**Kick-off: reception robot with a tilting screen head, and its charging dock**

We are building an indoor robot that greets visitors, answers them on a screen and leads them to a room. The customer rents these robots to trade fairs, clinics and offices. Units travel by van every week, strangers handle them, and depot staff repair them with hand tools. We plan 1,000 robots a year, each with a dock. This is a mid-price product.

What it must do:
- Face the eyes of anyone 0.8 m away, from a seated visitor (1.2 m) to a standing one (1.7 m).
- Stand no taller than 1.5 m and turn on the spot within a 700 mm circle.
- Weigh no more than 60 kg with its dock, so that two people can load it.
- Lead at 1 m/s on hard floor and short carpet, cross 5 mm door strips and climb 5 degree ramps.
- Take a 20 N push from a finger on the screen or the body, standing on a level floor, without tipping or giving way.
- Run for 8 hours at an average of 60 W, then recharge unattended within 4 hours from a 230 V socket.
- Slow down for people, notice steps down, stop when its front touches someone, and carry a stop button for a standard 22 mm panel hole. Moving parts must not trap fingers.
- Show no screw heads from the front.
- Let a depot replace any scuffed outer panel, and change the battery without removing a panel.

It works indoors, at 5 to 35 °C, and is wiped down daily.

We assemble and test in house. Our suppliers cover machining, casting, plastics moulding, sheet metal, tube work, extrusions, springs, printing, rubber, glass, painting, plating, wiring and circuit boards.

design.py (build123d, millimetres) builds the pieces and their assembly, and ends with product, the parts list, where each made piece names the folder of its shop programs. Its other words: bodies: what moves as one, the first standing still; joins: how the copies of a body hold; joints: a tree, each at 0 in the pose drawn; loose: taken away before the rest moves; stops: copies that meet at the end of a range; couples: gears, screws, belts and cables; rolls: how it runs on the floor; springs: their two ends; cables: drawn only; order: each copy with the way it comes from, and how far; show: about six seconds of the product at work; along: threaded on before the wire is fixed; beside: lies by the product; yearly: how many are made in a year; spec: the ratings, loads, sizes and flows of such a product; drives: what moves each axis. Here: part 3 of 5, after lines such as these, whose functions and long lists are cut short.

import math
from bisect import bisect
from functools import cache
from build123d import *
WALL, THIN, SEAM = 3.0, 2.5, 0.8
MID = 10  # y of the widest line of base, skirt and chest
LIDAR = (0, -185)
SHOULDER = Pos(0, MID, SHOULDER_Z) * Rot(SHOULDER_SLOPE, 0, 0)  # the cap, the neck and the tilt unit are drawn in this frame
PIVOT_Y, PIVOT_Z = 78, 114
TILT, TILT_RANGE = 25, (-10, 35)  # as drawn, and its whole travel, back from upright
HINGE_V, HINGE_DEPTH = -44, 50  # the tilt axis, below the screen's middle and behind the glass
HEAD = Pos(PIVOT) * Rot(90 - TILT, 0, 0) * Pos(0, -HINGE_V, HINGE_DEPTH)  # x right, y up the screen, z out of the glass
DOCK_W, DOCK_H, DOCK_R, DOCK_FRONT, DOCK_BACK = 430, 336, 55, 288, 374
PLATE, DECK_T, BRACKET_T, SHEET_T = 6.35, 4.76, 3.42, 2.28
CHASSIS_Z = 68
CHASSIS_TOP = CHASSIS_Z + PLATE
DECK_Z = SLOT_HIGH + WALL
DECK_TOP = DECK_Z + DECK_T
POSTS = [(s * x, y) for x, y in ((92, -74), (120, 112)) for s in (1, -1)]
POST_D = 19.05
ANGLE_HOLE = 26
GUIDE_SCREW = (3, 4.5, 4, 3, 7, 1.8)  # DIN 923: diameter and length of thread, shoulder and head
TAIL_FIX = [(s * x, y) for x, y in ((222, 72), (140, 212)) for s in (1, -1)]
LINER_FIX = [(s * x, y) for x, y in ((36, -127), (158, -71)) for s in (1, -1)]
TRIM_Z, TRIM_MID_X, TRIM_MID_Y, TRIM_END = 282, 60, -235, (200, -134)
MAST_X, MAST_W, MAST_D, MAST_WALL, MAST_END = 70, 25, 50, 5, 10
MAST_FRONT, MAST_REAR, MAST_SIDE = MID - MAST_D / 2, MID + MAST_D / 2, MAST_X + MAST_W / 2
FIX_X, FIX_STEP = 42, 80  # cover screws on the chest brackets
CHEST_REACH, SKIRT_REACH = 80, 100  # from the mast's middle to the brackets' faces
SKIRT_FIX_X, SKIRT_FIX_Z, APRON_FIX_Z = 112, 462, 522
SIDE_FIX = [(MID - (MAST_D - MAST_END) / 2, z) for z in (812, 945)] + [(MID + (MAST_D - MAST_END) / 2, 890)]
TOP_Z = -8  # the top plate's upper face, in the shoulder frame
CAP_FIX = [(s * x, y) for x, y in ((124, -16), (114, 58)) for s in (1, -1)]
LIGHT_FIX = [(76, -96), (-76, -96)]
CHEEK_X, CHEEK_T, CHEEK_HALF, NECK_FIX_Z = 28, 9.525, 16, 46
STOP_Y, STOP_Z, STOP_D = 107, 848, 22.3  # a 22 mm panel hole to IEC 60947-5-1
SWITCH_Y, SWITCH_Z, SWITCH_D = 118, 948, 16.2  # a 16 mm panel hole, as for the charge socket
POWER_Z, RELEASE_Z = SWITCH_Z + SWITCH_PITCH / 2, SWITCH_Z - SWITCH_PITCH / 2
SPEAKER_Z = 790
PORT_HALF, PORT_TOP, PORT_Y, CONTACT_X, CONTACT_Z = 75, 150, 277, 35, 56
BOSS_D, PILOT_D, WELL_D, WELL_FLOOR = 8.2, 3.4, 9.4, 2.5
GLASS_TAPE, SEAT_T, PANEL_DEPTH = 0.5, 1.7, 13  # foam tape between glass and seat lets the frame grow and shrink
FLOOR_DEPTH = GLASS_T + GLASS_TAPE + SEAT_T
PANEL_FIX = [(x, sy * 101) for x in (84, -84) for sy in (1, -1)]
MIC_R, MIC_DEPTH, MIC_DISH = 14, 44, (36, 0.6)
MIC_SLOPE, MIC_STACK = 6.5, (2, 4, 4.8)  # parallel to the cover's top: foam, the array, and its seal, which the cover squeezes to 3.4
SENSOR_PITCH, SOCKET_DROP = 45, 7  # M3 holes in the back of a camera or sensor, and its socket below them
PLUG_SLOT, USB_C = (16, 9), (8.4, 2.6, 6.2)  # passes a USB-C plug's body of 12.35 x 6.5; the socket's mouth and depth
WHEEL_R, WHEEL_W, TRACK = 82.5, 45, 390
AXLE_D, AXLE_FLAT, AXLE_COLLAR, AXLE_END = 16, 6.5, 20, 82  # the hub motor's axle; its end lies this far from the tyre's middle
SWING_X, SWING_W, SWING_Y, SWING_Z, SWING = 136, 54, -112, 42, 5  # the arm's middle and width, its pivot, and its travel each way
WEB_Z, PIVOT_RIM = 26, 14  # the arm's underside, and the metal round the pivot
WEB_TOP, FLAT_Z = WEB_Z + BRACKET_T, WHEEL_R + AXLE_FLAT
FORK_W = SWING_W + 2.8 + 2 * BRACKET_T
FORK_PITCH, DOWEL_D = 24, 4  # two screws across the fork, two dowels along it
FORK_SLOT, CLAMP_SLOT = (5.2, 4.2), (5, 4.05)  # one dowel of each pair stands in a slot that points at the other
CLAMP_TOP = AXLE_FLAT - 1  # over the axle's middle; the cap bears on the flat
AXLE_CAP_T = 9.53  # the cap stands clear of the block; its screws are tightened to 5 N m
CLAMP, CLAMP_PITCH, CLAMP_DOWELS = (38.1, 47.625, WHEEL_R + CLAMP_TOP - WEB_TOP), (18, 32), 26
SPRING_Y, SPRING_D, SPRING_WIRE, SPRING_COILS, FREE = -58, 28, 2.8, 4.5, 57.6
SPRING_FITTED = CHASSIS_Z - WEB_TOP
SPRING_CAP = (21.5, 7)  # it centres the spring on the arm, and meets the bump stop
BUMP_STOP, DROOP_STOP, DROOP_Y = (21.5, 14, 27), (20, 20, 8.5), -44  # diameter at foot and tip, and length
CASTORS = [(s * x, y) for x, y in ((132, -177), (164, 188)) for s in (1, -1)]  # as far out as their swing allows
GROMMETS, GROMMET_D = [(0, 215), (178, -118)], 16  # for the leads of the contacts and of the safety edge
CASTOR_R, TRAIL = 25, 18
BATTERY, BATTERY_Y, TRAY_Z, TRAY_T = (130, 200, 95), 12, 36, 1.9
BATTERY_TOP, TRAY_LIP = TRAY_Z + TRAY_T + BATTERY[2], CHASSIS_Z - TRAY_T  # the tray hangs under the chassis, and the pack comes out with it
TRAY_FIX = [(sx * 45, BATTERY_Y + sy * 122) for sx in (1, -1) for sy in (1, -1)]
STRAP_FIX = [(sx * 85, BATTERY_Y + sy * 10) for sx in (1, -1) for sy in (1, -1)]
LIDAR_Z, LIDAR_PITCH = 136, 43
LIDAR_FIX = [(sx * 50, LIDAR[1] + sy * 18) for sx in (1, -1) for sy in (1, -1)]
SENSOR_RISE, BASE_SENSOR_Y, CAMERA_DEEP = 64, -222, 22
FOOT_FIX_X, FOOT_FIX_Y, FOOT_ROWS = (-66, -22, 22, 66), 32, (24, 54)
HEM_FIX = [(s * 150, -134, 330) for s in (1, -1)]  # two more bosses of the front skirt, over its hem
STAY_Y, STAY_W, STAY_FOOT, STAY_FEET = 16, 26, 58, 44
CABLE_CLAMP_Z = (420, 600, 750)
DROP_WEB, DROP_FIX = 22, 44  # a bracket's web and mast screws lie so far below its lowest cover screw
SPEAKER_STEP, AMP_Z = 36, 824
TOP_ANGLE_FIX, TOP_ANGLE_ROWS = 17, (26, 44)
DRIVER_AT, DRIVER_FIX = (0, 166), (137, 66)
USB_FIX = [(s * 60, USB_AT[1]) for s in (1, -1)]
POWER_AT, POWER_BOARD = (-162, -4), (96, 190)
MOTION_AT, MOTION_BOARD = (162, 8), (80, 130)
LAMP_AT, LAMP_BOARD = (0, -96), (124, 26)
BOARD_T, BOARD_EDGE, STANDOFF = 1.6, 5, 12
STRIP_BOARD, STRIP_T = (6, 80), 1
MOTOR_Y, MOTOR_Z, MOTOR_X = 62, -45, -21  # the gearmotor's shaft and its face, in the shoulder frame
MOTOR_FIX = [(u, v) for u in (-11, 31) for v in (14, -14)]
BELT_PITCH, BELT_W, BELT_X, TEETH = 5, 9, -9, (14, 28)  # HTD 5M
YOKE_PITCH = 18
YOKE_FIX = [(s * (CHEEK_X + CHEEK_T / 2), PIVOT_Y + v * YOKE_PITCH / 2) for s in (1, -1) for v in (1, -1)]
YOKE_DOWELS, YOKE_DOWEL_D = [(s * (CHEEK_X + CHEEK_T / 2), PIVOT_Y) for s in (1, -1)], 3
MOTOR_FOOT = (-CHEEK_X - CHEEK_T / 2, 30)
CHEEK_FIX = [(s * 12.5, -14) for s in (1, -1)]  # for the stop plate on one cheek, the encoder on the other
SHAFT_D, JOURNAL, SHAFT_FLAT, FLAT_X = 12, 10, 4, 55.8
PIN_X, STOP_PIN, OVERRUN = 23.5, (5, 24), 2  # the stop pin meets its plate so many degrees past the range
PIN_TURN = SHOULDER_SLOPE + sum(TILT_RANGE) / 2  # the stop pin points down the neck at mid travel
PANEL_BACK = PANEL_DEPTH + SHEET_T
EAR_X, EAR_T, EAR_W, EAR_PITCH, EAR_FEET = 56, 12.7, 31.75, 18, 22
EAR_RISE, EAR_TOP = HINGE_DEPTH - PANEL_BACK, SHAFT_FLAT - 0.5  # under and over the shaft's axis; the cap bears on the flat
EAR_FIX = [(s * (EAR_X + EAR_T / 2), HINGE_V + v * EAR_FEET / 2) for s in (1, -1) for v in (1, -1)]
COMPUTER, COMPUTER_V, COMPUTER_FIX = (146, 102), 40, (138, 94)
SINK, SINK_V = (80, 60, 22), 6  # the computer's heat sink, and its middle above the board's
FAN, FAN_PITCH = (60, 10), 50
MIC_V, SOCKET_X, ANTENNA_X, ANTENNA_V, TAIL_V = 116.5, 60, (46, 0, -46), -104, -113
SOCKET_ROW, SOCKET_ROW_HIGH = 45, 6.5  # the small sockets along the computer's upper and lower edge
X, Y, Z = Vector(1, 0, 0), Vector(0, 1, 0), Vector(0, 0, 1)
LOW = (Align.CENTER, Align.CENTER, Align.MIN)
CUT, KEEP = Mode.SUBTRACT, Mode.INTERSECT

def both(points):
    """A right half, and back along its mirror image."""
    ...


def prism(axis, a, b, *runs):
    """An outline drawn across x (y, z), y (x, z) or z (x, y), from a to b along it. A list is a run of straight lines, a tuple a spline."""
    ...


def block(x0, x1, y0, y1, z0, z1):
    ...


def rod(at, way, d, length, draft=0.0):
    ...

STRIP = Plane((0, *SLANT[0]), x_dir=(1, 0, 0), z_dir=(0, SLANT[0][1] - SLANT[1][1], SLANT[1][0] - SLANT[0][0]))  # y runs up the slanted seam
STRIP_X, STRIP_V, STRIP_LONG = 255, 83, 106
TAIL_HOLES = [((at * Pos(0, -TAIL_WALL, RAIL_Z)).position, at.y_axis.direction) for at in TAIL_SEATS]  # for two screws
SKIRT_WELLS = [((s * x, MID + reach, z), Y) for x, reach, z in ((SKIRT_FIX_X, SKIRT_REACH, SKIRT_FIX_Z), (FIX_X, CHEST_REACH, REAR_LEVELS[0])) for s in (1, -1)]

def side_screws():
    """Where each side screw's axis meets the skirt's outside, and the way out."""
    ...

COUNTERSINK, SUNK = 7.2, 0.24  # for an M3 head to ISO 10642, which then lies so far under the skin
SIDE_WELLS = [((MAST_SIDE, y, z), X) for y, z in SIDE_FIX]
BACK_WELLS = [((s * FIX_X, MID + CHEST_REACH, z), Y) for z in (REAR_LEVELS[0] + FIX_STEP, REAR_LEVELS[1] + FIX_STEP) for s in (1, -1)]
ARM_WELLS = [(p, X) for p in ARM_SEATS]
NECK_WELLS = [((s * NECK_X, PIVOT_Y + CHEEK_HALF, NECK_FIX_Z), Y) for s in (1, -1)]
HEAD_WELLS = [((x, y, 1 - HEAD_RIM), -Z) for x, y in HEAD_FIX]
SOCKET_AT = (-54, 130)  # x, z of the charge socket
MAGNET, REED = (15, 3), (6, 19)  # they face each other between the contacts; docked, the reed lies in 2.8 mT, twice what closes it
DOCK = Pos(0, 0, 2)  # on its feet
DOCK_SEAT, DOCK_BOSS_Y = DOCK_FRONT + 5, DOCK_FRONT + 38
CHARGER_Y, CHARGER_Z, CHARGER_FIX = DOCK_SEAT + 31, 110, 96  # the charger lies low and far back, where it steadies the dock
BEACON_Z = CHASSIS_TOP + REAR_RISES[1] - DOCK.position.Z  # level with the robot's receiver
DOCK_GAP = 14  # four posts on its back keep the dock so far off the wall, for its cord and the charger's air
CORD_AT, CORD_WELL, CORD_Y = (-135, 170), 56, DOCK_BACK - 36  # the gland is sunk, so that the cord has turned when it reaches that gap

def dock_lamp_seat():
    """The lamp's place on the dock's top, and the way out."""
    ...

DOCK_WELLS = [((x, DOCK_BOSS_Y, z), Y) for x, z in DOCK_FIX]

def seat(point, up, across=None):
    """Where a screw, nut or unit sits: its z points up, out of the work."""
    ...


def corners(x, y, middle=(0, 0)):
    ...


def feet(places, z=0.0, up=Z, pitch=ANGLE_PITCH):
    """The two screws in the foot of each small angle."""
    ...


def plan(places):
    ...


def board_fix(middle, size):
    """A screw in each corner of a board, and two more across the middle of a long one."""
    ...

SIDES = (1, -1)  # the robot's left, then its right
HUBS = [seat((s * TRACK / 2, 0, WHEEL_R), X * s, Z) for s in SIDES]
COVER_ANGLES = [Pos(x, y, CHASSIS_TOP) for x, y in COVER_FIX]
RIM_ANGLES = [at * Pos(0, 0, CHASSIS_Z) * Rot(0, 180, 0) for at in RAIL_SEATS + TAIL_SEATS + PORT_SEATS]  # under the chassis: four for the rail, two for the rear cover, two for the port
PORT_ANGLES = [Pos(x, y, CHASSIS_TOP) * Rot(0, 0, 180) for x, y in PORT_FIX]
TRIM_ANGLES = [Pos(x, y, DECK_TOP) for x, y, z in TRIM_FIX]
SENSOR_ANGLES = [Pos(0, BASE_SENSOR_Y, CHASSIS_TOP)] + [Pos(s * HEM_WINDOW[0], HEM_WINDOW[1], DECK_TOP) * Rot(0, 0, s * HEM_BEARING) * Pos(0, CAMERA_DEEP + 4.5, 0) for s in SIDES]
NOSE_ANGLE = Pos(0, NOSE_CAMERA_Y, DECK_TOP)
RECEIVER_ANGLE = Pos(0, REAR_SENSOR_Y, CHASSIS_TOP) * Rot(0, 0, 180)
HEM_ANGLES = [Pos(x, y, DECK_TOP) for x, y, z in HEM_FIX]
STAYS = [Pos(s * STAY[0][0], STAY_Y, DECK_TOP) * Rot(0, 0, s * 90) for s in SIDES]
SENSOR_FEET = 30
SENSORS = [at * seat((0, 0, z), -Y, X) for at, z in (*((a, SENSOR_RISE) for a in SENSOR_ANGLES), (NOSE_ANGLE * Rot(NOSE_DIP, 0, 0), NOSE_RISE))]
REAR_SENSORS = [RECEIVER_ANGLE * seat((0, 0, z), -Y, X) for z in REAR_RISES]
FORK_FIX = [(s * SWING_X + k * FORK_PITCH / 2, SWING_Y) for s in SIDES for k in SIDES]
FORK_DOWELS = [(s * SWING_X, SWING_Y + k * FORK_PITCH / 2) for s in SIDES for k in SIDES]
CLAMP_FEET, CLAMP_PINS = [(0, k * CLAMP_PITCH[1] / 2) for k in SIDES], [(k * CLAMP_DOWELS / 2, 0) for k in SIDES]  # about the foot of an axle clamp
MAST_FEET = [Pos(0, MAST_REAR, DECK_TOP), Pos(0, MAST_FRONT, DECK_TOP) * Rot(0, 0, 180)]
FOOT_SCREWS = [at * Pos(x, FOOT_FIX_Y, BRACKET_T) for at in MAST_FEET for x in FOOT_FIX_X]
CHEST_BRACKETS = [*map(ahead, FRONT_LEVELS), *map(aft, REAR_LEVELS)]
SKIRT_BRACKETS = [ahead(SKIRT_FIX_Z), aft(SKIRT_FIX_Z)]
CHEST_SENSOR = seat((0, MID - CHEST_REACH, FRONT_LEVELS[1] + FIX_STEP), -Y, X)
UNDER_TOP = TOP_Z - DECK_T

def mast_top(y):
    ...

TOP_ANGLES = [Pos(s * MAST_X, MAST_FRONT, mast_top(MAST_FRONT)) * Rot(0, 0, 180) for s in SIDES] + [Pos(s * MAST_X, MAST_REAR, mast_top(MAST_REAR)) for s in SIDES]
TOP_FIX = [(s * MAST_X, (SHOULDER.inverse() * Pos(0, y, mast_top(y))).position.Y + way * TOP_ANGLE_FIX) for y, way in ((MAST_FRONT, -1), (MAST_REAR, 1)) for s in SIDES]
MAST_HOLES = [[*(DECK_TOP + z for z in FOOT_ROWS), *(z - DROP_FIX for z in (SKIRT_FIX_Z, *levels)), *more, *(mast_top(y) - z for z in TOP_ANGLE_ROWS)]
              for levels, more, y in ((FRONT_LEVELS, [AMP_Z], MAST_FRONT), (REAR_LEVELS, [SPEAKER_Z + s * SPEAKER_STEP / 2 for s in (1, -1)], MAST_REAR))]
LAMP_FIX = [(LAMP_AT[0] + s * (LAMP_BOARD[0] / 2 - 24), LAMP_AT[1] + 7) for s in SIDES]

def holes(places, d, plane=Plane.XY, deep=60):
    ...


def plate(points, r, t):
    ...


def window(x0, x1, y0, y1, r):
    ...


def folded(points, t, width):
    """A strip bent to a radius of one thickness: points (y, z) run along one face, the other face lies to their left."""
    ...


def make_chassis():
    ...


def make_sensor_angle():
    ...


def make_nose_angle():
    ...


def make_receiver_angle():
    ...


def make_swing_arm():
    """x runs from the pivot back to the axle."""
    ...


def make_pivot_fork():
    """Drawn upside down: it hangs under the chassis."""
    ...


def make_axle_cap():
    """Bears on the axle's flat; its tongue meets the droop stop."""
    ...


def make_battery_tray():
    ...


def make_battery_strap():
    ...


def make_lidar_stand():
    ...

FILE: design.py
def make_stop_plate():
    """Keeps the bearing in its cheek. The stop pin swings in the window, between its flanks."""
    swing = math.radians((TILT_RANGE[1] - TILT_RANGE[0]) / 2 + OVERRUN)
    apex, side, end = STOP_PIN[0] / 2 / math.sin(swing), CHEEK_HALF, CHEEK_OVER
    with BuildPart() as part:
        plate(both([(side, -end - 1), (side, end - CHEEK_BEVEL), (side - CHEEK_BEVEL, end)]), 2, PLATE)
        with BuildSketch():
            for s in SIDES:
                Polygon(*both([(0, -s * apex), (s * (end + apex) * math.tan(swing), s * end)]), align=None)
            Circle(STOP_PIN[1] / 2 + 0.8, mode=KEEP)
            Circle(8.5)
        extrude(amount=PLATE, dir=Z, mode=CUT)
        holes(CHEEK_FIX, 3.4)
    return part.part


def make_head_plate():
    """Presses the display through foam, and carries the computer, the ears and the microphones. z points to the back of the head."""
    with BuildPart() as part:
        high = MIC_DEPTH - PANEL_DEPTH + 18
        folded([(-107, 0), (MIC_V, 0), (MIC_V - high * math.tan(math.radians(MIC_SLOPE)), high)], SHEET_T, 300)
        add(prism("z", -9, 99, both([(74, -92), (74, -107), (94, -107), (94, -92), (150, -92), (150, 92), (94, 92), (94, 107), (74, 107), (74, 92), (20, 92), (20, 130)])), mode=KEEP)
        window(-44, 44, -34, -8, 6)
        for s in SIDES:
            window(*sorted((s * 98, s * 134)), -58, 58, 8)
        holes(PANEL_FIX, 3.4, deep=10)
        holes(EAR_FIX, 4.5, deep=10)
        holes(corners(*COMPUTER_FIX, (0, COMPUTER_V)), 4.2, deep=10)
    return part.part


# ---------------------------------------------------------------- sawn, milled and turned pieces
MAST_SECTION = ((MAST_W, MAST_D), (MAST_W - 2 * MAST_WALL, MAST_D - 2 * MAST_END))


def make_upright():
    """An extrusion with thick ends to tap. Its foot is z = 0; the side holes go through, so that it serves on both sides."""
    with BuildPart() as part:
        with BuildSketch():
            Rectangle(*MAST_SECTION[0])
            Rectangle(*MAST_SECTION[1], mode=CUT)
        extrude(amount=900)
        split(bisect_by=Plane((0, 0, mast_top(MID) - DECK_TOP), z_dir=SHOULDER.z_axis.direction), keep=Keep.BOTTOM)
        for way, heights in zip((-Y, Y), MAST_HOLES):
            add([rod(way * (MAST_D / 2 - MAST_END - 1) + Z * (z - DECK_TOP), way, 5, MAST_END + 2) for z in heights], mode=CUT)
        holes([(y - MID, z - DECK_TOP) for y, z in SIDE_FIX], 4, Plane.YZ)
    return part.part


def turned(*profile):
    """Adds a body of revolution about z from (radius, z) points."""
    with BuildSketch(Plane.XZ) as section:
        Polygon(*profile, align=None)
    revolve(section.sketch, Axis.Z)


def tapped(d, drill, thread, deep):
    """Profile of a blind tapped or reamed hole from its mouth at z = 0 to its point."""
    return [(d / 2, 0), (d / 2, thread), (drill / 2, thread), (drill / 2, deep), (0, deep + 0.3 * drill)]


def blind_hole(size, mouth, way):
    return Solid.revolve(Face(Wire.make_polygon([(r, 0, z) for r, z in [(0, 0), *tapped(*size)]])), 360, Axis.Z).moved(seat(mouth, way))


POST_LONG = DECK_Z - CHASSIS_TOP
M6_HOLE, M5_HOLE, M4_HOLE, M3_HOLE = (6, 5, 14, 18), (5, 4.2, 13, 16), (4, 3.3, 10, 12.5), (3, 2.5, 6, 7.5)
M6_FOOT, DOWEL_HOLE, YOKE_DOWEL_HOLE = (6, 5, 15, 19), (DOWEL_D, DOWEL_D - 0.2, 9.5, 11), (YOKE_DOWEL_D, YOKE_DOWEL_D - 0.2, 7, 7.5)


def make_post():
    r, hole = POST_D / 2, tapped(*M6_HOLE)
    with BuildPart() as part:
        turned(*hole[::-1], (r - 0.5, 0), (r, 0.5), (r, POST_LONG - 0.5), (r - 0.5, POST_LONG), *((q, POST_LONG - z) for q, z in hole))
    return part.part


PIN_D, PIN_LONG, PIN_HEAD = 9.96, FORK_W, 14


def make_pivot_pin():
    r = PIN_D / 2
    with BuildPart() as part:
        turned((0, -3), (PIN_HEAD / 2 - 0.4, -3), (PIN_HEAD / 2, -2.6), (PIN_HEAD / 2, 0), (r, 0), (r, PIN_LONG - 0.6), (r - 0.6, PIN_LONG), *((q, PIN_LONG - z) for q, z in tapped(*M6_HOLE)))
    return part.part


def make_spring_cap():
    r, high = SPRING_CAP[0] / 2, SPRING_CAP[1]
    with BuildPart() as part:
        turned((3, 0), (r - 0.4, 0), (r, 0.4), (r, high - 1), (r - 1, high), (3, high))
    return part.part


CONTACT_D, CONTACT_T, CONTACT_STUD = 25, 2.5, (5, 14)


def make_charge_contact():
    r, stud, long = CONTACT_D / 2, CONTACT_STUD[0] / 2, CONTACT_STUD[1]
    with BuildPart() as part:
        turned((0, -long), (stud - 0.5, -long), (stud, 0.5 - long), (stud, -2), (stud - 0.6, -2), (stud - 0.6, 0), (r, 0), (r, CONTACT_T - 0.5), (r - 0.5, CONTACT_T), (0, CONTACT_T))
    return part.part


def make_axle_clamp():
    """Stands on the swing arm and holds the axle in its seat. x runs along the axle; z = 0 is the axle's middle."""
    foot = CLAMP_TOP - CLAMP[2]
    with BuildPart() as part:
        with Locations((0, 0, foot)):
            Box(*CLAMP, align=LOW)
        with BuildSketch(Plane.YZ):
            with Locations((0, 10)):
                SlotCenterToCenter(20, AXLE_D, rotation=90)
        extrude(amount=30, both=True, mode=CUT)
        add([blind_hole(M6_HOLE, (x, y, CLAMP_TOP), -Z) for x, y in corners(*CLAMP_PITCH)] + [blind_hole(M6_FOOT, (x, y, foot), Z) for x, y in CLAMP_FEET], mode=CUT)
        add([blind_hole(DOWEL_HOLE, (x, y, foot), Z) for x, y in CLAMP_PINS], mode=CUT)
        with BuildSketch(Plane.XY.offset(foot)):
            with Locations(CLAMP_PINS[1]):
                SlotOverall(*CLAMP_SLOT)
        extrude(amount=DOWEL_HOLE[2], mode=CUT)
    return part.part


BEARING = (10, 26, 8)  # 6000
CHEEK_LONG, CHEEK_OVER, CHEEK_BEVEL, SHOULDER_BORE = PIVOT_Z - TOP_Z, 18, 7, 21


def make_cheek():
    """z = 0 is the inner face, the bearing lies at the origin, and -y points down to the top plate."""
    with BuildPart() as part:
        with BuildSketch():
            with Locations((0, (CHEEK_OVER - CHEEK_LONG) / 2)):
                Rectangle(2 * CHEEK_HALF, CHEEK_LONG + CHEEK_OVER)
        extrude(amount=-CHEEK_T)
        chamfer(part.edges().filter_by(Axis.Z).group_by(Axis.Y)[-1], CHEEK_BEVEL)
        Cylinder(BEARING[1] / 2, 2 * BEARING[2], mode=CUT)
        holes([(0, 0)], SHOULDER_BORE)
        add(Solid.make_cone(BEARING[1] / 2, BEARING[1] / 2 + 0.4, 0.4, Plane((0, 0, -0.4))), mode=CUT)
        holes(CHEEK_FIX, 3)
        holes([(NECK_FIX_Z - PIVOT_Z, -CHEEK_T / 2)], 4.5, Plane.YZ)
        add([blind_hole(M5_HOLE, (s * YOKE_PITCH / 2, -CHEEK_LONG, -CHEEK_T / 2), Y) for s in SIDES], mode=CUT)
        add(blind_hole(YOKE_DOWEL_HOLE, (0, -CHEEK_LONG, -CHEEK_T / 2), Y), mode=CUT)
    return part.part


EAR_SEAT = JOURNAL + 0.04


def make_head_ear():
    """The shaft runs along y through the origin; z points to the back of the head."""
    with BuildPart() as part:
        with Locations((0, 0, -EAR_RISE)):
            Box(EAR_W, EAR_T, EAR_RISE + EAR_TOP, align=LOW)
        with BuildSketch(Plane.XZ):
            with Locations((0, 10 + (EAR_SEAT - JOURNAL) / 2)):
                SlotCenterToCenter(20, EAR_SEAT, rotation=90)
        extrude(amount=EAR_T, both=True, mode=CUT)
        add([blind_hole(M4_HOLE, (s * pitch / 2, 0, z), way) for pitch, z, way in ((EAR_PITCH, EAR_TOP, -Z), (EAR_FEET, -EAR_RISE, Z)) for s in SIDES], mode=CUT)
    return part.part


SHAFT_HALF, PULLEY_SCREW_X, SLIP_SCREW_X = EAR_X + EAR_T, BELT_X + 10, BELT_X + 19


def make_tilt_shaft():
    """Along z; the flats face -y, away from the glass."""
    half = [(0, SHAFT_HALF), (JOURNAL / 2 - 0.4, SHAFT_HALF), (JOURNAL / 2, SHAFT_HALF - 0.4), (JOURNAL / 2, CHEEK_X), (SHAFT_D / 2 - 0.3, CHEEK_X), (SHAFT_D / 2, CHEEK_X - 0.3)]
    with BuildPart() as part:
        turned(*half, *((r, -z) for r, z in half[::-1]))
        add([block(-9, 9, -SHAFT_FLAT, -9, s * FLAT_X, s * 80) for s in SIDES] + [block(-9, 9, 1 - SHAFT_D / 2, -9, SLIP_SCREW_X - 4, SLIP_SCREW_X + 4)], mode=CUT)
        add(rod(Vector(0, 0, PIN_X) - PIN_WAY * 10, PIN_WAY, STOP_PIN[0], 20), mode=CUT)
    return part.part


PIN_WAY = (-X).rotate(Axis.Z, PIN_TURN)


def make_spring():
    with BuildPart() as part:
        turned((SPRING_D / 2 - SPRING_WIRE, 0), (SPRING_D / 2, 0), (SPRING_D / 2, SPRING_FITTED), (SPRING_D / 2 - SPRING_WIRE, SPRING_FITTED))
    return part.part


# ---------------------------------------------------------------- bare circuit boards
def board(size, places, t=BOARD_T):
    with BuildPart() as part:
        with BuildSketch():
            RectangleRounded(*size, 2)
        extrude(amount=t)
        if places:
            holes(places, 3.2)
    return part.part


def make_power_board():
    return board(POWER_BOARD, board_fix((0, 0), POWER_BOARD))


def make_motion_board():
    return board(MOTION_BOARD, board_fix((0, 0), MOTION_BOARD))


def make_lamp_board():
    return board(LAMP_BOARD, [(x - LAMP_AT[0], y - LAMP_AT[1]) for x, y in LAMP_FIX])


def make_strip_board():
    return board(STRIP_BOARD, [], STRIP_T)


# ---------------------------------------------------------------- standard parts
HEADS = {"ISO4762": "cap", "ISO7380": "button", "ISO7045": "pan", "TAPPING": "tapping"}
NUTS = {5: (8, 4.7), 10: (16, 8.4)}  # across flats, height
WASHERS = {5: (5.3, 10, 1), 6: (6.4, 12, 1.6)}
CLINCH = {4: (5.4, 7.9), 5: (6.4, 8.7)}  # shank, body


@cache
def screw(kind, d, length):
    """Cap (ISO 4762), button (ISO 7380), pan (ISO 7045) or tapping screw; the head bears on z = 0."""
    wide, high = {"cap": {5: (8.5, 5), 6: (10, 6), 8: (13, 8)}, "button": {3: (5.7, 1.65), 4: (7.6, 2.2), 5: (9.5, 2.75), 6: (10.5, 3.3)}, "pan": {3: (5.6, 2.4)}, "tapping": {2.9: (5.5, 2.4), 4.2: (8, 3.5)}}[kind][d]
    tip, crown = ((0.1 * d, 0.8 * d) if kind == "tapping" else (0.39 * d, 0.11 * d)), {"cap": (0.9, 0.9), "button": (0.15, 0.42)}.get(kind, (0.55, 0.62))
    with BuildPart() as part:
        turned((0, -length), (tip[0], -length), (d / 2, tip[1] - length), (d / 2, 0), (wide / 2, 0), (wide / 2, high * crown[0]), *([(0.45 * wide, 0.45 * high)] * (kind == "button")), (wide / 2 * crown[1], high), (0, high))
        with BuildSketch(Plane.XY.offset(high)):
            if kind in ("cap", "button"):
                RegularPolygon(d * (0.4 if kind == "cap" else 0.3), 6, major_radius=False)
            else:
                Rectangle(0.55 * wide, 0.12 * wide)
                Rectangle(0.12 * wide, 0.55 * wide)
        extrude(amount=-0.55 * high, mode=CUT)
    return part.part


@cache
def countersunk(d, length):
    """To ISO 10642; the head's top is z = 0."""
    with BuildPart() as part:
        turned((0, -length), (0.4 * d, -length), (d / 2, 0.1 * d - length), (d / 2, -0.62 * d), (1.12 * d, 0), (0, 0))
        with BuildSketch():
            RegularPolygon(d / 3, 6, major_radius=False)
        extrude(amount=-0.4 * d, mode=CUT)
    return part.part


@cache
def tube(bore, outside, z0, z1):
    with BuildPart() as part:
        turned((bore / 2, z0), (outside / 2, z0), (outside / 2, z1), (bore / 2, z1))
    return part.part


@cache
def lathed(*profile):
    with BuildPart() as part:
        turned(*profile)
    return part.part


@cache
def nut(d, across, high):
    with BuildPart() as part:
        with BuildSketch():
            RegularPolygon(across / 2, 6, major_radius=False)
            Circle(d / 2, mode=CUT)
        extrude(amount=high)
    return part.part


def shoulder_screw():
    """The shoulder stands on z = 0."""
    d, length, shoulder, high, head, head_high = GUIDE_SCREW
    with BuildPart() as part:
        turned((0, -length), (0.4 * d, -length), (d / 2, 0.1 * d - length), (d / 2, 0), (shoulder / 2, 0), (shoulder / 2, high), (head / 2, high), (head / 2, high + head_high - 0.4), (head / 2 - 0.4, high + head_high), (0, high + head_high))
        with Locations((0, 0, high + head_high)):
            Box(head, 0.8, head_high, mode=CUT)
    return part.part


def clinch_nut(d, shank, body):
    return lathed((d / 2, -0.9), (shank / 2, -0.9), (shank / 2, 0), (body / 2, 0), (body / 2, 2), (d / 2, 2))


@cache
def pad(x, y, z, r=0):
    with BuildPart() as part:
        with BuildSketch():
            RectangleRounded(x, y, r) if r else Rectangle(x, y)
        extrude(amount=z)
    return part.part


# ---------------------------------------------------------------- bought units
HUB_BEARINGS = (-26, 11)


def hub_stator():
    """Hollow axle, spider and wound stator; z points out of the robot. The axle's collar lies against the clamp and sets the track, and the cap lies sunk in its flat."""
    collar = SWING_X + CLAMP[0] / 2 - TRACK / 2
    with BuildPart() as part:
        turned((4, -AXLE_END), (AXLE_D / 2 - 0.5, -AXLE_END), (AXLE_D / 2, 0.5 - AXLE_END), (AXLE_D / 2, collar), (AXLE_COLLAR / 2, collar), (AXLE_COLLAR / 2, -29), (7.5, -29), (7.5, -17), (12, -17), (12, -3),
               (36, -3), (36, -12), (53, -12), (53, 12), (36, 12), (36, 3), (12, 3), (12, 11), (7.5, 11), (7.5, 20), (0, 20), (0, -8), (4, -8))
        add(block(AXLE_FLAT, 9, -9, 9, collar - CLAMP[0] - 0.3, collar), mode=CUT)
        with PolarLocations(49, 27):
            Box(10, 2.5, 30, mode=CUT)  # winding slots
    return part.part


def hub_rotor():
    """The shell with its ring of magnets, and the screwed side cover."""
    with BuildPart() as part:
        turned((8.6, -27.5), (19, -27.5), (22, -22), (63, -20), (63, 20), (24, 22), (20, 24), (0, 24), (0, 21), (16, 21), (16, 11), (19, 11), (19, 17), (58, 16), (58, 13), (53.6, 13), (53.6, -13), (58, -13),
               (58, -16), (19, -17), (16, -17), (16, -26), (8.6, -26))
        with Locations((0, 0, -22.5)):
            with PolarLocations(56, 6):
                Cylinder(3.5, 3, align=LOW)
    return part.part


def hub_tyre():
    h = WHEEL_W / 2
    tread = [p for z in (-9, 0, 9) for p in ((WHEEL_R, z - 1), (WHEEL_R - 1.5, z - 1), (WHEEL_R - 1.5, z + 1), (WHEEL_R, z + 1))]
    return lathed((63, -20), (68, -h), (77, -h), (81, 3 - h), (WHEEL_R, 8 - h), *tread, (WHEEL_R, h - 8), (81, h - 3), (77, h), (68, h), (63, 20))


def grommet():
    r = GROMMET_D / 2
    return lathed((5.5, -PLATE - 1.2), (r, -PLATE - 1.2), (r + 0.6, -PLATE), (r, -PLATE), (r, 0), (r + 2, 0), (r + 2, 1.5), (5.5, 1.5))


def buffer(foot, tip, long):
    """A rubber buffer on z = 0, with its M6 stud below."""
    return lathed((0, -6), (3, -6), (3, 0), (foot / 2, 0), (foot / 2, long / 4), (tip / 2, long), (0, long))


def castor_stem():
    return lathed((0, -6), (17, -6), (17, -2), (15, 0), (5, 0), (5, 18), (0, 18))


def castor_fork():
    """Origin under the chassis; the wheel trails to +y."""
    drop = CHASSIS_Z - CASTOR_R
    with BuildPart() as part:
        turned((0, -10.5), (17, -10.5), (17, -6.05), (0, -6.05))
        add(prism("x", -12.5, 12.5, [(-10, -10), (16, -10), (TRAIL + 8, -drop), (TRAIL + 4, -drop - 7), (TRAIL - 5, -drop - 7)]).cut(block(-10.5, 10.5, -40, 60, -99, -13)))
        add(rod((-14, TRAIL, -drop), X, 6, 28))
    return part.part


def castor_wheel():
    return lathed((3.05, -10), (9, -10), (10, -6), (17, -6), (18, -9.5), (22.5, -9.5), (CASTOR_R, -6), (CASTOR_R, 6), (22.5, 9.5), (18, 9.5), (17, 6), (10, 6), (9, 10), (3.05, 10))


def battery():
    with BuildPart() as part:
        Box(*BATTERY, align=LOW)
        fillet(part.edges().filter_by(Axis.Z), 6)
        with Locations((-40, 60, BATTERY[2])):
            Box(18, 10, 8, align=LOW)  # XT60 socket
        with Locations((40, 60, BATTERY[2])):
            Box(12, 7, 8, align=LOW)  # socket of the fuel gauge
    return part.part


def lidar():
    with BuildPart() as part:
        add(pad(55.5, 55.5, 28, 5))
        turned((0, 28), (26, 28), (26, 44), (24.5, 45), (24.5, 59), (25.5, 60), (25.5, 62), (0, 62))  # the beam leaves 190 above the floor
        add([rod((x, y, 0), Z, 3, 8) for x, y in corners(LIDAR_PITCH, LIDAR_PITCH)], mode=CUT)
    return part.part

def camera(wide, high, deep, eyes):
    """Its back lies on z = 0, with two M3 holes and a socket between them."""
    with BuildPart() as part:
        add(pad(wide, high, deep, high / 2 - 1))
        add([rod((s * SENSOR_PITCH / 2, 0, 0), Z, 3, 7) for s in (1, -1)] + [rod((x, 0, deep - 1), Z, 9, 2) for x in eyes], mode=CUT)
        with BuildSketch():
            with Locations((0, -SOCKET_DROP)):
                SlotOverall(*USB_C[:2])
        extrude(amount=USB_C[2], mode=CUT)
    return part.part


def head_camera():
    with BuildPart() as part:
        add(block(-10, 10, -6, 6, -7, 0))
        add(rod((0, 0, 0), Z, 6.4, 1.8))
    return part.part


def wheel_driver():
    with BuildPart() as part:
        add([pad(150, 97, 3.5, 3), block(-60, 60, -48, 48, 3, 31)])
        with Locations((0, 8, 31)):
            with GridLocations(9, 0, 13, 1):
                Box(4, 70, 12, mode=CUT)
        with Locations((0, -40, 31)):
            with GridLocations(28, 0, 4, 1):
                Box(22, 9, 6, align=LOW)  # sockets: right motor, supply, bus with quick stop, left motor
        holes(corners(*DRIVER_FIX), 4.5, deep=10)
    return part.part


def speaker():
    """A sealed box on z = 0, beside the flange that lies on the mast."""
    with BuildPart() as part:
        add([block(-66, -14, -27, 27, 0, 56), block(-14, 10, -27, 27, 0, 3)])
        add(Solid.make_cone(8, 21, 7, Plane((-40, 0, 49))), mode=CUT)
        holes([(0, s * SPEAKER_STEP / 2) for s in (1, -1)], 5.5, deep=10)
    return part.part


def amplifier():
    with BuildPart() as part:
        add([pad(2 * MAST_SIDE, 30, 3, 3), block(-45, 45, -28, 28, 0, 20)])
        holes([(s * MAST_X, 0) for s in SIDES], 5.5, deep=10)
    return part.part


def panel_part(thread, flange, high, deep, *top):
    """A switch, socket or contact for a round panel hole: the panel's face is z = 0."""
    return lathed((0, -deep), (thread / 2, -deep), (thread / 2, 0), (flange / 2, 0), (flange / 2, high), *(top or [(0, high)]))


def push_switch():
    return panel_part(16, 18, 1.5, 28, (6, 1.5), (6, 2.2), (0, 2.2))


def magnet():
    r, high = MAGNET[0] / 2, MAGNET[1]
    return lathed((0, 0), (r - 0.15, 0), (r, 0.2), (r, high - 0.2), (r - 0.15, high), (0, high))


def gearmotor():
    """The shaft stands at the origin; the motor lies along +x."""
    with BuildPart() as part:
        add([block(-20, 38, -20, 20, -28, 0), rod((38, 3, -16), X, 31, 58)])
        add([rod((u, v, 0), -Z, 4, 9) for u, v in MOTOR_FIX] + [rod((0, 0, 0), -Z, 8.04, 20)], mode=CUT)
    return part.part


def gearmotor_shaft():
    with BuildPart() as part:
        add(rod((0, 0, -20), Z, 8, 47))
        add(block(3, 5, -5, 5, 6, 30), mode=CUT)
    return part.part


def pulley_r(teeth):
    return teeth * BELT_PITCH / 2 / math.pi - 0.57


def pulley(teeth, bore, flanges):
    """Teeth about z = 0; the first flange lies towards +z."""
    r, w = pulley_r(teeth), BELT_W / 2 + 0.5
    with BuildPart() as part:
        Cylinder(r, 2 * w)
        with PolarLocations(r - 0.6, teeth):
            Cylinder(1.55, 2 * w, mode=CUT)
        add([rod((0, 0, s * w), Z * s, 2 * r + 4.5, 1) for s in SIDES[:flanges]])
        add(rod((0, 0, -20), Z, bore, 40), mode=CUT)
    return part.part


def motor_pulley():
    with BuildPart() as part:
        add([pulley(TEETH[0], 8, 1), tube(8, 16, BELT_W / 2 + 0.5, 14)])
        add(rod((0, 0, PULLEY_SCREW_X - BELT_X), X, 4, 30), mode=CUT)
    return part.part


SLIP_SLEEVE, SLIP_COLLAR = 20, 24


def slip_hub():
    """Flange, sleeve, pressure plate, disc spring, adjusting nut and collar. The pulley lies between two friction linings."""
    bore, sleeve, collar, w = SHAFT_D / 2, SLIP_SLEEVE / 2, SLIP_COLLAR / 2, BELT_W / 2 + 1.5
    with BuildPart() as part:
        turned((bore, -w - 3), (19, -w - 3), (19, -w), (sleeve, -w), (sleeve, w), (19, w), (19, w + 3), (17.5, w + 3), (collar, w + 5), (16, w + 5), (16, w + 10), (collar, w + 10), (collar, w + 17), (bore, w + 17))
        add(rod((0, 0, SLIP_SCREW_X - BELT_X), X, 5, 30), mode=CUT)
    return part.part


def stop_pin():
    """A spring pin, 5.5 across when free, drawn as its hole squeezes it."""
    r, half = STOP_PIN[0] / 2 + 0.02, STOP_PIN[1] / 2
    with BuildPart() as part:
        turned((1.5, -half), (r - 0.3, -half), (r, 0.9 - half), (r, half - 0.9), (r - 0.3, half), (1.5, half))
        add(block(0, r, -0.15, 0.15, -half, half), mode=CUT)
    return part.part


def cable_clamp():
    """Its adhesive foot lies on z = 0, and the cables run along y."""
    with BuildPart() as part:
        add([pad(42, 12, 1.2), block(-19.5, 19.5, -5, 5, 0, 25)])
        add(block(-18, 18, -6, 6, 1.2, 23.5), mode=CUT)
    return part.part


def belt():
    """Drawn by its back, in the shoulder frame's y and z."""
    a, b = Vector(MOTOR_Y, MOTOR_Z), Vector(PIVOT_Y, PIVOT_Z)

    def loop(g):
        ra, rb = (pulley_r(n) + g for n in TEETH)
        way, turn = (b - a).normalized(), math.degrees(math.acos((ra - rb) / (b - a).length))
        n, m = way.rotate(Axis.Z, turn), way.rotate(Axis.Z, -turn)
        return Wire([Edge.make_three_point_arc(a + n * ra, a - way * ra, a + m * ra), Edge.make_line(a + m * ra, b + m * rb), Edge.make_three_point_arc(b + m * rb, b + way * rb, b + n * rb), Edge.make_line(b + n * rb, a + n * ra)])

    with BuildPart() as part:
        extrude(Face(loop(1.75), [loop(0.02)]), BELT_W / 2, both=True)
    return part.part


def encoder_case():
    with BuildPart() as part:
        add([rod((0, 0, 0), Z, 28, 9), block(-16, 16, -18, -10, 0, 2), block(-6, 6, -24, 0, 0, 9)])
        holes([(0, 0)], 17.1)
        holes(CHEEK_FIX, 3.4)
        add([rod((u, v, 2), Z, 6.4, 9) for u, v in CHEEK_FIX], mode=CUT)
    return part.part


def computer():
    with BuildPart() as part:
        add([pad(*COMPUTER, BOARD_T, 3), block(-SINK[0] / 2, SINK[0] / 2, SINK_V - SINK[1] / 2, SINK_V + SINK[1] / 2, BOARD_T, SINK[2]),
             *(block(s * (SOCKET_X - 8), s * (SOCKET_X + 8), -38, 38, BOARD_T, 9) for s in SIDES)])
        add([block(-48, 48, s * (SOCKET_ROW - 3), s * (SOCKET_ROW + 3), BOARD_T, SOCKET_ROW_HIGH) for s in SIDES])  # cameras above; display, touch and antennas below
        with Locations((0, SINK_V, SINK[2])):
            with GridLocations(7, 0, 11, 1):
                Box(4.5, 70, 28, mode=CUT)  # heat sink
        add([rod((x, y, SINK[2]), -Z, 7, 16) for x, y in FAN_FIX])
        add([rod((x, y, SINK[2]), -Z, 3, 9) for x, y in FAN_FIX], mode=CUT)
        holes(corners(*COMPUTER_FIX), 3.2, deep=10)
    return part.part


FAN_FIX = corners(FAN_PITCH, FAN_PITCH, (0, SINK_V))


def fan():
    """Frame, struts and motor; it blows towards -z."""
    wide, high = FAN
    with BuildPart() as part:
        add(pad(wide, wide, high, 4))
        holes([(0, 0)], wide - 3)
        Cylinder(12.5, high - 0.5, align=LOW)
        with PolarLocations(20, 4, 45):
            Box(19, 2.5, 1.5, align=LOW)
        with PolarLocations(19, 9):
            with Locations((0, 0, 5.5)):
                Box(16, 9, 0.8, rotation=(35, 0, 0))
        holes(corners(FAN_PITCH, FAN_PITCH), 3.4)
    return part.part


def mic_seal():
    with BuildPart() as part:
        add(tube(6, 2 * MIC_R + 8, 0, MIC_STACK[2]))
        with PolarLocations(MIC_R, 6):
            Cylinder(2, 10, mode=CUT)
    return part.part


def charger():
    with BuildPart() as part:
        add([pad(2 * CHARGER_FIX + 14, 24, 2, 3), block(-85, 85, -38, 38, 0, 45)])
        holes([(s * CHARGER_FIX, 0) for s in SIDES], 4.8, deep=10)
    return part.part


def usb_hub():
    with BuildPart() as part:
        add([pad(134, 20, 3.5, 3), block(-52, 52, -16, 16, 0, 18)])
        holes([(x, 0) for x, y in USB_FIX], 4.5, deep=10)
    return part.part


def mains_plug():
    """CEE 7/17, angled: its pins point to -z, and its cord leaves to -y."""
    with BuildPart() as part:
        turned((0, -18), (18.5, -18), (18.5, 4), (15, 16), (0, 18))
        add([rod((s * 9.5, 0, -18), -Z, 4.8, 19) for s in SIDES] + [rod((0, -36, 9), Y, 10, 32, 4)])
    return part.part


def gland():
    with BuildPart() as part:
        add(nut(6.5, 15, 3.5))
        turned((3.25, -8), (6, -8), (6, 5.5), (8.35, 5.5), (8.35, 16), (6, 22), (3.25, 22))
    return part.part


def standard(name):
    """A screw, nut, washer, dowel, foot or press-in part by its designation."""
    kind, size = name.split()
    d, length = (*map(float, size.lstrip("M").split("x")), 0)[:2]
    if kind in HEADS:
        return screw(HEADS[kind], d, length)
    return {"ISO4032": lambda: nut(d, *NUTS[d]), "ISO7040": lambda: nut(d, *NUTS[d]) + lathed((d / 2, NUTS[d][1]), (0.75 * d, NUTS[d][1]), (0.64 * d, 1.14 * d), (d / 2, 1.14 * d)), "ISO4035": lambda: nut(d, 1.5 * d, d / 2),
            "ISO7089": lambda: tube(*WASHERS[d][:2], 0, WASHERS[d][2]), "CLINCH": lambda: clinch_nut(d, *CLINCH[d]), "STANDOFF": lambda: tube(d, 4.2, 0, length),
            "ISO4026": lambda: lathed((0, -length), (0.39 * d, -length), (d / 2, 0.12 * d - length), (d / 2, 0), (d / 4, 0), (d / 4, -0.39 * length), (0, -0.39 * length)),
            "ISO10642": lambda: countersunk(d, length), "ISO2338": lambda: lathed((0, 0), (0.4 * d, 0), (d / 2, 0.1 * d), (d / 2, length - 0.1 * d), (0.4 * d, length), (0, length)),
            "FOOT": lambda: lathed((0, -length), (0.42 * d, -length), (d / 2, 0), (0, 0))}[kind]()


# ---------------------------------------------------------------- where the pieces stand
HERE, QUARTER = Location(), Rot(0, 0, 90)
NECK_UP, NECK_BACK, OUT = SHOULDER.z_axis.direction, SHOULDER.y_axis.direction, HEAD.z_axis.direction
PLATE_AT = HEAD * Pos(0, 0, -PANEL_DEPTH) * Rot(0, 180, 0)
SHAFT_AT = HEAD * seat((0, HINGE_V, -HINGE_DEPTH), X, Y)
STOP_PIN_AT = SHAFT_AT * seat((0, 0, PIN_X), PIN_WAY, Z)
MOTOR_AT = SHOULDER * seat((MOTOR_X, MOTOR_Y, MOTOR_Z), X, -Y)
CHEEKS = [SHOULDER * seat((s * CHEEK_X, PIVOT_Y, PIVOT_Z), -X * s, -Y * s) for s in SIDES]
PULLEYS = [MOTOR_AT * Pos(0, 0, BELT_X - MOTOR_X), SHAFT_AT * Pos(0, 0, BELT_X) * QUARTER.inverse()]
BATTERY_AT = Pos(0, BATTERY_Y, TRAY_Z + TRAY_T)
BOARD_Z = DECK_Z + STANDOFF
BOARDS = {"Power board": Pos(*POWER_AT, BOARD_Z), "Motion board": Pos(*MOTION_AT, BOARD_Z), "Lamp board": SHOULDER * Pos(*LAMP_AT, UNDER_TOP + STANDOFF)}
COMPUTER_AT = PLATE_AT * Pos(0, COMPUTER_V, STANDOFF)
FAN_AT = COMPUTER_AT * Pos(0, SINK_V, SINK[2])
STRIPS = [STRIP.location * Pos(s * STRIP_X, STRIP_V) for s in SIDES]
SPEAKERS = [seat((s * MAST_X, MAST_REAR, SPEAKER_Z), Y, X * s) for s in SIDES]
AMPLIFIER_AT = seat((0, MAST_FRONT, AMP_Z), -Y, X)
CONTACTS = [seat((s * CONTACT_X, PORT_Y, CONTACT_Z), Y) for s in SIDES]
PLUNGERS = [seat((s * CONTACT_X, DOCK_SEAT, CONTACT_Z), -Y) for s in SIDES]
SWITCH, RELEASE, STOP, SOCKET = (seat(at, Y) for at in ((0, SWITCH_Y, POWER_Z), (0, SWITCH_Y, RELEASE_Z), (0, STOP_Y, STOP_Z), (SOCKET_AT[0], PORT_Y, SOCKET_AT[1])))
REED_AT = seat((0, DOCK_SEAT + WALL, CONTACT_Z), Y)
CHARGER_AT = DOCK * seat((0, CHARGER_Y, CHARGER_Z), Y, X)
BEACON_AT = DOCK * seat((0, DOCK_SEAT + WALL, BEACON_Z), Y, X)
DOCK_LAMP_AT = DOCK * seat(*dock_lamp_seat())
GLAND_AT = DOCK * seat((CORD_AT[0], CORD_Y, CORD_AT[1]), Y)
CORD_RUN = DOCK_BACK + DOCK_GAP / 2
PLUG_AT = seat((DOCK_W / 2 + 50, CORD_RUN - 11, 18.5), Y, Z)
MIC_AT = HEAD * Pos(0, MIC_V, -PANEL_DEPTH) * Rot(-MIC_SLOPE, 0, 0) * seat((0, 0, PANEL_DEPTH + 1 - MIC_DEPTH), Y, X)
ANTENNAS = [HEAD * seat((x, ANTENNA_V, -FLOOR_DEPTH), -Z, X) for x in ANTENNA_X]
CASTOR_SEATS = [Pos(x, y, CHASSIS_Z) for x, y in CASTORS]
SPRING_SEATS = [Pos(s * SWING_X, SPRING_Y, WEB_TOP) for s in SIDES]
PIN_ENDS = [seat((s * (SWING_X - FORK_W / 2), SWING_Y, SWING_Z), -X * s) for s in SIDES]
EARS = [HEAD * seat((s * (EAR_X + EAR_T / 2), HINGE_V, -HINGE_DEPTH), -Z, Y) for s in SIDES]
CABLE_CLAMPS = [seat((s * (MAST_X - MAST_W / 2), MID + 3, z), -X * s, Y) for s in SIDES for z in CABLE_CLAMP_Z]
DECK_STANDOFFS = board_fix(POWER_AT, POWER_BOARD) + board_fix(MOTION_AT, MOTION_BOARD)
BATTERY_PADS = ([seat((s * 32, 0, BATTERY[2]), Z, X) for s in SIDES] + [seat((0, s * BATTERY[1] / 2, 20), Y * s, X) for s in SIDES] + [seat((s * BATTERY[0] / 2, 0, 66), X * s, Z) for s in SIDES])


def on(places, z, up=Z, frame=HERE):
    return [frame * seat((x, y, z), up) for x, y in places]


def under_clamps(places):
    return [(s * SWING_X + x, y) for s in SIDES for x, y in places]


def raised(places, by):
    return [at * Pos(0, 0, by) for at in places]


def turned_round(places, by):
    """The far face of a panel, for its nut."""
    return [at * seat((0, 0, -by), -Z) for at in places]


def in_wells(wells, frame=HERE):
    return [frame * seat(Vector(at) + way * WELL_FLOOR, way) for at, way in wells]


def mirrored(wells):
    return [*wells, *((Vector(-Vector(at).X, *tuple(at)[1:]), -way) for at, way in wells)]


def in_legs(angles, z):
    return [at * seat((0, BRACKET_T, z), Y) for at in angles]


def on_mast(brackets, t, rows, across=(MAST_X, -MAST_X)):
    return [at * seat((x, t, z), Y) for at in brackets for z in rows for x in across]


def behind_flange(bracket, reach, x, z):
    return [bracket * seat((s * x, reach - MAST_D / 2 - SHEET_T, z), -Y) for s in SIDES]


# Standard parts by their job: designation, and the seat of each copy. Metric screws carry a nylon locking patch, since liquid lockers craze the covers.
FASTENERS = {
    "Castor nut": ("ISO7040 M10", on(CASTORS, CHASSIS_TOP)),
    "Fork dowel": ("ISO2338 4x10", on(FORK_DOWELS, CHASSIS_TOP, -Z)),
    "Fork screw": ("ISO7380 M6x10", on(FORK_FIX, CHASSIS_Z - BRACKET_T, -Z)),
    "Clamp dowel": ("ISO2338 4x12", on(under_clamps(CLAMP_PINS), WEB_Z)),
    "Clamp foot screw": ("ISO7380 M6x16", on(under_clamps(CLAMP_FEET), WEB_Z, -Z)),
    "Clamp screw": ("ISO4762 M6x20", on(under_clamps(corners(*CLAMP_PITCH)), FLAT_Z + AXLE_CAP_T)),
    "Pivot washer": ("ISO7089 M6", PIN_ENDS),
    "Pivot screw": ("ISO7380 M6x12", raised(PIN_ENDS, WASHERS[6][2])),
    "Spring bolt": ("ISO7380 M6x10", on(plan(SPRING_SEATS), WEB_Z, -Z)),
    "Tray screw": ("ISO7380 M4x8", on(TRAY_FIX, TRAY_LIP, -Z) + on(STRAP_FIX + LIDAR_FIX, CHASSIS_TOP + TRAY_T)),
    "Post screw": ("ISO4762 M6x16", on(POSTS, CHASSIS_Z, -Z) + on(POSTS, DECK_TOP)),
    "Lidar screw": ("ISO7045 M3x8", on(corners(LIDAR_PITCH, LIDAR_PITCH, LIDAR), LIDAR_Z - TRAY_T, -Z)),
    "Sensor screw": ("ISO7045 M3x8", [at * seat((s * SENSOR_PITCH / 2, 0, -t), -Z) for at, t in (*((at, BRACKET_T) for at in SENSORS), (CHEST_SENSOR, SHEET_T), *((at, BRACKET_T) for at in REAR_SENSORS)) for s in SIDES]),
    "Angle screw": ("ISO7380 M4x8", feet([*SENSOR_ANGLES, NOSE_ANGLE, RECEIVER_ANGLE], BRACKET_T, pitch=SENSOR_FEET) + feet(TRIM_ANGLES + HEM_ANGLES, BRACKET_T) + feet(STAYS, SHEET_T, pitch=STAY_FEET)),
    "Rim screw": ("ISO7380 M4x8", feet(RIM_ANGLES, BRACKET_T) + in_legs(RIM_ANGLES[:4], ANGLE_HOLE)),
    "Tail nut": ("CLINCH M4", in_legs(RIM_ANGLES[4:6], ANGLE_HOLE)),
    "Tail screw": ("ISO7380 M4x12", [seat(at, -way) for at, way in TAIL_HOLES]),
    "Base boss screw": ("TAPPING 4.2x13", in_legs(PORT_ANGLES + COVER_ANGLES, ANGLE_HOLE) + in_legs(TRIM_ANGLES, TRIM_Z - DECK_TOP)),
    "Port screw": ("TAPPING 4.2x13", in_legs(RIM_ANGLES[6:], ANGLE_HOLE)),
    "Base cover screw": ("ISO7380 M3x10", feet(PORT_ANGLES + COVER_ANGLES, -PLATE, -Z)),
    "Contact washer": ("ISO7089 M5", turned_round(CONTACTS, WALL)),
    "Contact nut": ("ISO4032 M5", turned_round(CONTACTS, WALL + WASHERS[5][2])),
    "Deck screw": ("TAPPING 4.2x19", on(LINER_FIX + TAIL_FIX, DECK_TOP)),
    "Standoff": ("STANDOFF M3x12", on(DECK_STANDOFFS, DECK_Z) + on(LAMP_FIX, UNDER_TOP, frame=SHOULDER) + on(corners(*COMPUTER_FIX, (0, COMPUTER_V)), 0, frame=PLATE_AT)),
    "Board screw": ("ISO7045 M3x8", on(DECK_STANDOFFS, BOARD_Z + BOARD_T) + on(LAMP_FIX, UNDER_TOP + STANDOFF + BOARD_T, frame=SHOULDER) + on(corners(*COMPUTER_FIX), BOARD_T, frame=COMPUTER_AT)),
    "Driver screw": ("ISO7380 M4x8", on(corners(*DRIVER_FIX, DRIVER_AT) + USB_FIX, DECK_TOP + 3.5)),
    "Mast screw": ("ISO4762 M5x16", on_mast(MAST_FEET, BRACKET_T, FOOT_ROWS)),
    "Mast foot screw": ("ISO7380 M4x8", FOOT_SCREWS),
    "Top angle screw": ("ISO7380 M5x12", on_mast(TOP_ANGLES, SHEET_T, [-z for z in TOP_ANGLE_ROWS], [0])),
    "Top angle nut": ("CLINCH M5", on(TOP_FIX, UNDER_TOP - SHEET_T, -Z, SHOULDER)),
    "Top plate screw": ("ISO7380 M5x10", on(TOP_FIX, TOP_Z, frame=SHOULDER)),
    "Yoke dowel": ("ISO2338 3x10", on(YOKE_DOWELS, UNDER_TOP, frame=SHOULDER)),
    "Yoke screw": ("ISO4762 M5x16", on(YOKE_FIX[:2], UNDER_TOP, -Z, SHOULDER) + on(YOKE_FIX[2:], UNDER_TOP - SHEET_T, -Z, SHOULDER)),
    "Motor foot screw": ("ISO7380 M4x8", on([MOTOR_FOOT], UNDER_TOP - SHEET_T, -Z, SHOULDER)),
    "Motor screw": ("ISO7380 M4x10", on(MOTOR_FIX, SHEET_T, frame=MOTOR_AT)),
    "Motor pulley screw": ("ISO4026 M4x5", [PULLEYS[0] * seat((3 + 5, 0, PULLEY_SCREW_X - BELT_X), X)]),
    "Tilt pulley screw": ("ISO4026 M5x6", [PULLEYS[1] * seat((SHAFT_D / 2 - 1 + 6, 0, SLIP_SCREW_X - BELT_X), X)]),
    "Stop plate screw": ("ISO7380 M3x12", on(CHEEK_FIX, PLATE, frame=CHEEKS[0])),
    "Encoder screw": ("ISO7045 M3x8", on(CHEEK_FIX, 2, frame=CHEEKS[1])),
    "Neck screw": ("TAPPING 4.2x45", in_wells(NECK_WELLS, SHOULDER)),
    "Cap screw": ("TAPPING 4.2x19", on(CAP_FIX, UNDER_TOP, -Z, SHOULDER)),
    "Light panel screw": ("TAPPING 4.2x13", on(LIGHT_FIX, UNDER_TOP, -Z, SHOULDER)),
    "Bracket screw": ("ISO7380 M5x12", on_mast([CHEST_BRACKETS[1], CHEST_BRACKETS[0], SKIRT_BRACKETS[0], *CHEST_BRACKETS[2:], SKIRT_BRACKETS[1]], SHEET_T, [-DROP_FIX])),
    "Front cover screw": ("TAPPING 4.2x13", [at for row in ((CHEST_BRACKETS[1], CHEST_REACH, FIX_X, FIX_STEP), (SKIRT_BRACKETS[0], SKIRT_REACH, SKIRT_FIX_X, 0), (SKIRT_BRACKETS[0], SKIRT_REACH, FIX_X, APRON_FIX_Z - SKIRT_FIX_Z),
                                                            (CHEST_BRACKETS[0], CHEST_REACH, FIX_X, 0), (CHEST_BRACKETS[0], CHEST_REACH, FIX_X, FIX_STEP), (CHEST_BRACKETS[1], CHEST_REACH, FIX_X, 0)) for at in behind_flange(*row)]),
    "Hem screw": ("TAPPING 4.2x13", in_legs(HEM_ANGLES, HEM_FIX[0][2] - DECK_TOP)),
    "Skirt screw": ("ISO10642 M3x10", [seat(at - way * SUNK, way) for at, way in side_screws()]),
    "Sound screw": ("ISO7380 M5x12", on([(MAST_X, 0), (-MAST_X, 0)], 3, frame=AMPLIFIER_AT) + [at * Pos(0, s * SPEAKER_STEP / 2, 3) for at in SPEAKERS for s in SIDES]),
    "Bracket nut": ("CLINCH M4", turned_round([seat(at, way) for at, way in SKIRT_WELLS + BACK_WELLS], SHEET_T)),
    "Rear cover screw": ("ISO7380 M4x8", in_wells(SKIRT_WELLS + BACK_WELLS)),
    "Chest screw": ("ISO7380 M4x12", in_wells(mirrored(SIDE_WELLS))),
    "Arm screw": ("TAPPING 4.2x13", in_wells(mirrored(ARM_WELLS))),
    "Ear screw": ("ISO7380 M4x10", on(EAR_FIX, -PANEL_DEPTH, frame=HEAD)),
    "Ear cap screw": ("ISO7380 M4x14", [at * Pos(s * EAR_PITCH / 2, 0, SHAFT_FLAT + PLATE) for at in EARS for s in SIDES]),
    "Fan screw": ("ISO7045 M3x16", on(FAN_FIX, SINK[2] + FAN[1], frame=COMPUTER_AT)),
    "Head plate screw": ("TAPPING 2.9x9.5", on(PANEL_FIX, -PANEL_BACK, -Z, HEAD)),
    "Head cover screw": ("TAPPING 2.9x13", in_wells(HEAD_WELLS, HEAD)),
    "Charger screw": ("TAPPING 4.2x13", on([(CHARGER_FIX, 0), (-CHARGER_FIX, 0)], 2, frame=CHARGER_AT)),
    "Dock screw": ("TAPPING 4.2x13", in_wells(DOCK_WELLS, DOCK)),
    "Gland nut": ("ISO4035 M12x1.5", turned_round([GLAND_AT], THIN)),
    "Front foot": ("FOOT 10x3", on([(170, DOCK_FRONT + 19), (-170, DOCK_FRONT + 19)], 3)),
    "Rear foot": ("FOOT 10x2", on([(170, DOCK_BACK - 6), (-170, DOCK_BACK - 6)], 2)),
}


def copies(shape, places):
    return [at * shape for at in places]


def fasteners(job):
    return copies(standard(FASTENERS[job][0]), FASTENERS[job][1])


if __name__ == "__main__":
    assembly = Compound(children=[
        Pos(0, 0, CHASSIS_Z) * make_chassis(),  # Chassis-1
        *copies(grommet(), on(GROMMETS, CHASSIS_TOP)),  # Grommet
        *copies(castor_stem(), CASTOR_SEATS),  # Castor stem
        *copies(castor_fork(), CASTOR_SEATS),  # Castor fork
        *copies(castor_wheel(), [seat((x, y + TRAIL, CASTOR_R), X) for x, y in CASTORS]),  # Castor wheel
        *copies(make_pivot_fork(), [Pos(s * SWING_X, SWING_Y, CHASSIS_Z) * QUARTER * Rot(180, 0, 0) for s in SIDES]),  # Pivot fork
        *copies(make_swing_arm(), [Pos(s * SWING_X, SWING_Y, WEB_Z) * QUARTER for s in SIDES]),  # Swing arm
        *copies(lathed((5, -4), (6.03, -4), (6.03, 0), (9, 0), (9, 1), (5, 1)), [seat((s * SWING_X + k * SWING_W / 2, SWING_Y, SWING_Z), X * k) for s in SIDES for k in SIDES]),  # Pivot bush
        *copies(make_pivot_pin(), raised(PIN_ENDS, -PIN_LONG)),  # Pivot pin
        *copies(hub_stator(), HUBS),  # Hub stator
        *copies(hub_rotor(), HUBS),  # Hub rotor
        *copies(hub_tyre(), HUBS),  # Tyre
        *copies(tube(15, 20.4, 0, 9), [at * Pos(0, 0, z) for at in HUBS for z in HUB_BEARINGS]),  # Hub bearing inner ring
        *copies(tube(21, 32, 0, 9), [at * Pos(0, 0, z) for at in HUBS for z in HUB_BEARINGS]),  # Hub bearing outer ring
        *copies(make_axle_clamp(), [Pos(s * SWING_X, 0, WHEEL_R) for s in SIDES]),  # Axle clamp
        *copies(make_axle_cap(), [Pos(s * SWING_X, 0, FLAT_Z) for s in SIDES]),  # Axle cap
        *copies(make_spring(), SPRING_SEATS),  # Spring
        *copies(make_spring_cap(), SPRING_SEATS),  # Spring cap
        *copies(buffer(*DROOP_STOP), on([(s * SWING_X, DROOP_Y) for s in SIDES], CHASSIS_TOP)),  # Droop stop
        *copies(buffer(*BUMP_STOP), on(plan(SPRING_SEATS), CHASSIS_Z, -Z)),  # Bump stop
        Pos(0, BATTERY_Y, TRAY_LIP) * make_battery_tray(),  # Battery tray-1
        BATTERY_AT * battery(),  # Battery-1
        *copies(pad(50, 30, 3), [BATTERY_AT * at for at in BATTERY_PADS]),  # Battery pad
        Pos(0, BATTERY_Y, CHASSIS_TOP) * QUARTER * make_battery_strap(),  # Battery strap-1
        *copies(make_post(), on(POSTS, CHASSIS_TOP)),  # Post
        Pos(*LIDAR, CHASSIS_TOP) * QUARTER * make_lidar_stand(),  # Lidar stand-1
        Pos(*LIDAR, LIDAR_Z) * lidar(),  # Lidar-1
        *copies(make_sensor_angle(), SENSOR_ANGLES),  # Sensor angle
        NOSE_ANGLE * make_nose_angle(),  # Nose angle-1
        RECEIVER_ANGLE * make_receiver_angle(),  # Receiver angle-1
        *copies(camera(60, 20, 18, (-9, 9)), [SENSORS[0], CHEST_SENSOR, REAR_SENSORS[0]]),  # Range sensor
        REAR_SENSORS[1] * camera(60, 20, 18, (-16, 0, 16)),  # Dock receiver-1
        *copies(camera(90, 22, CAMERA_DEEP, (-28, -6, 28)), SENSORS[1:]),  # Depth camera
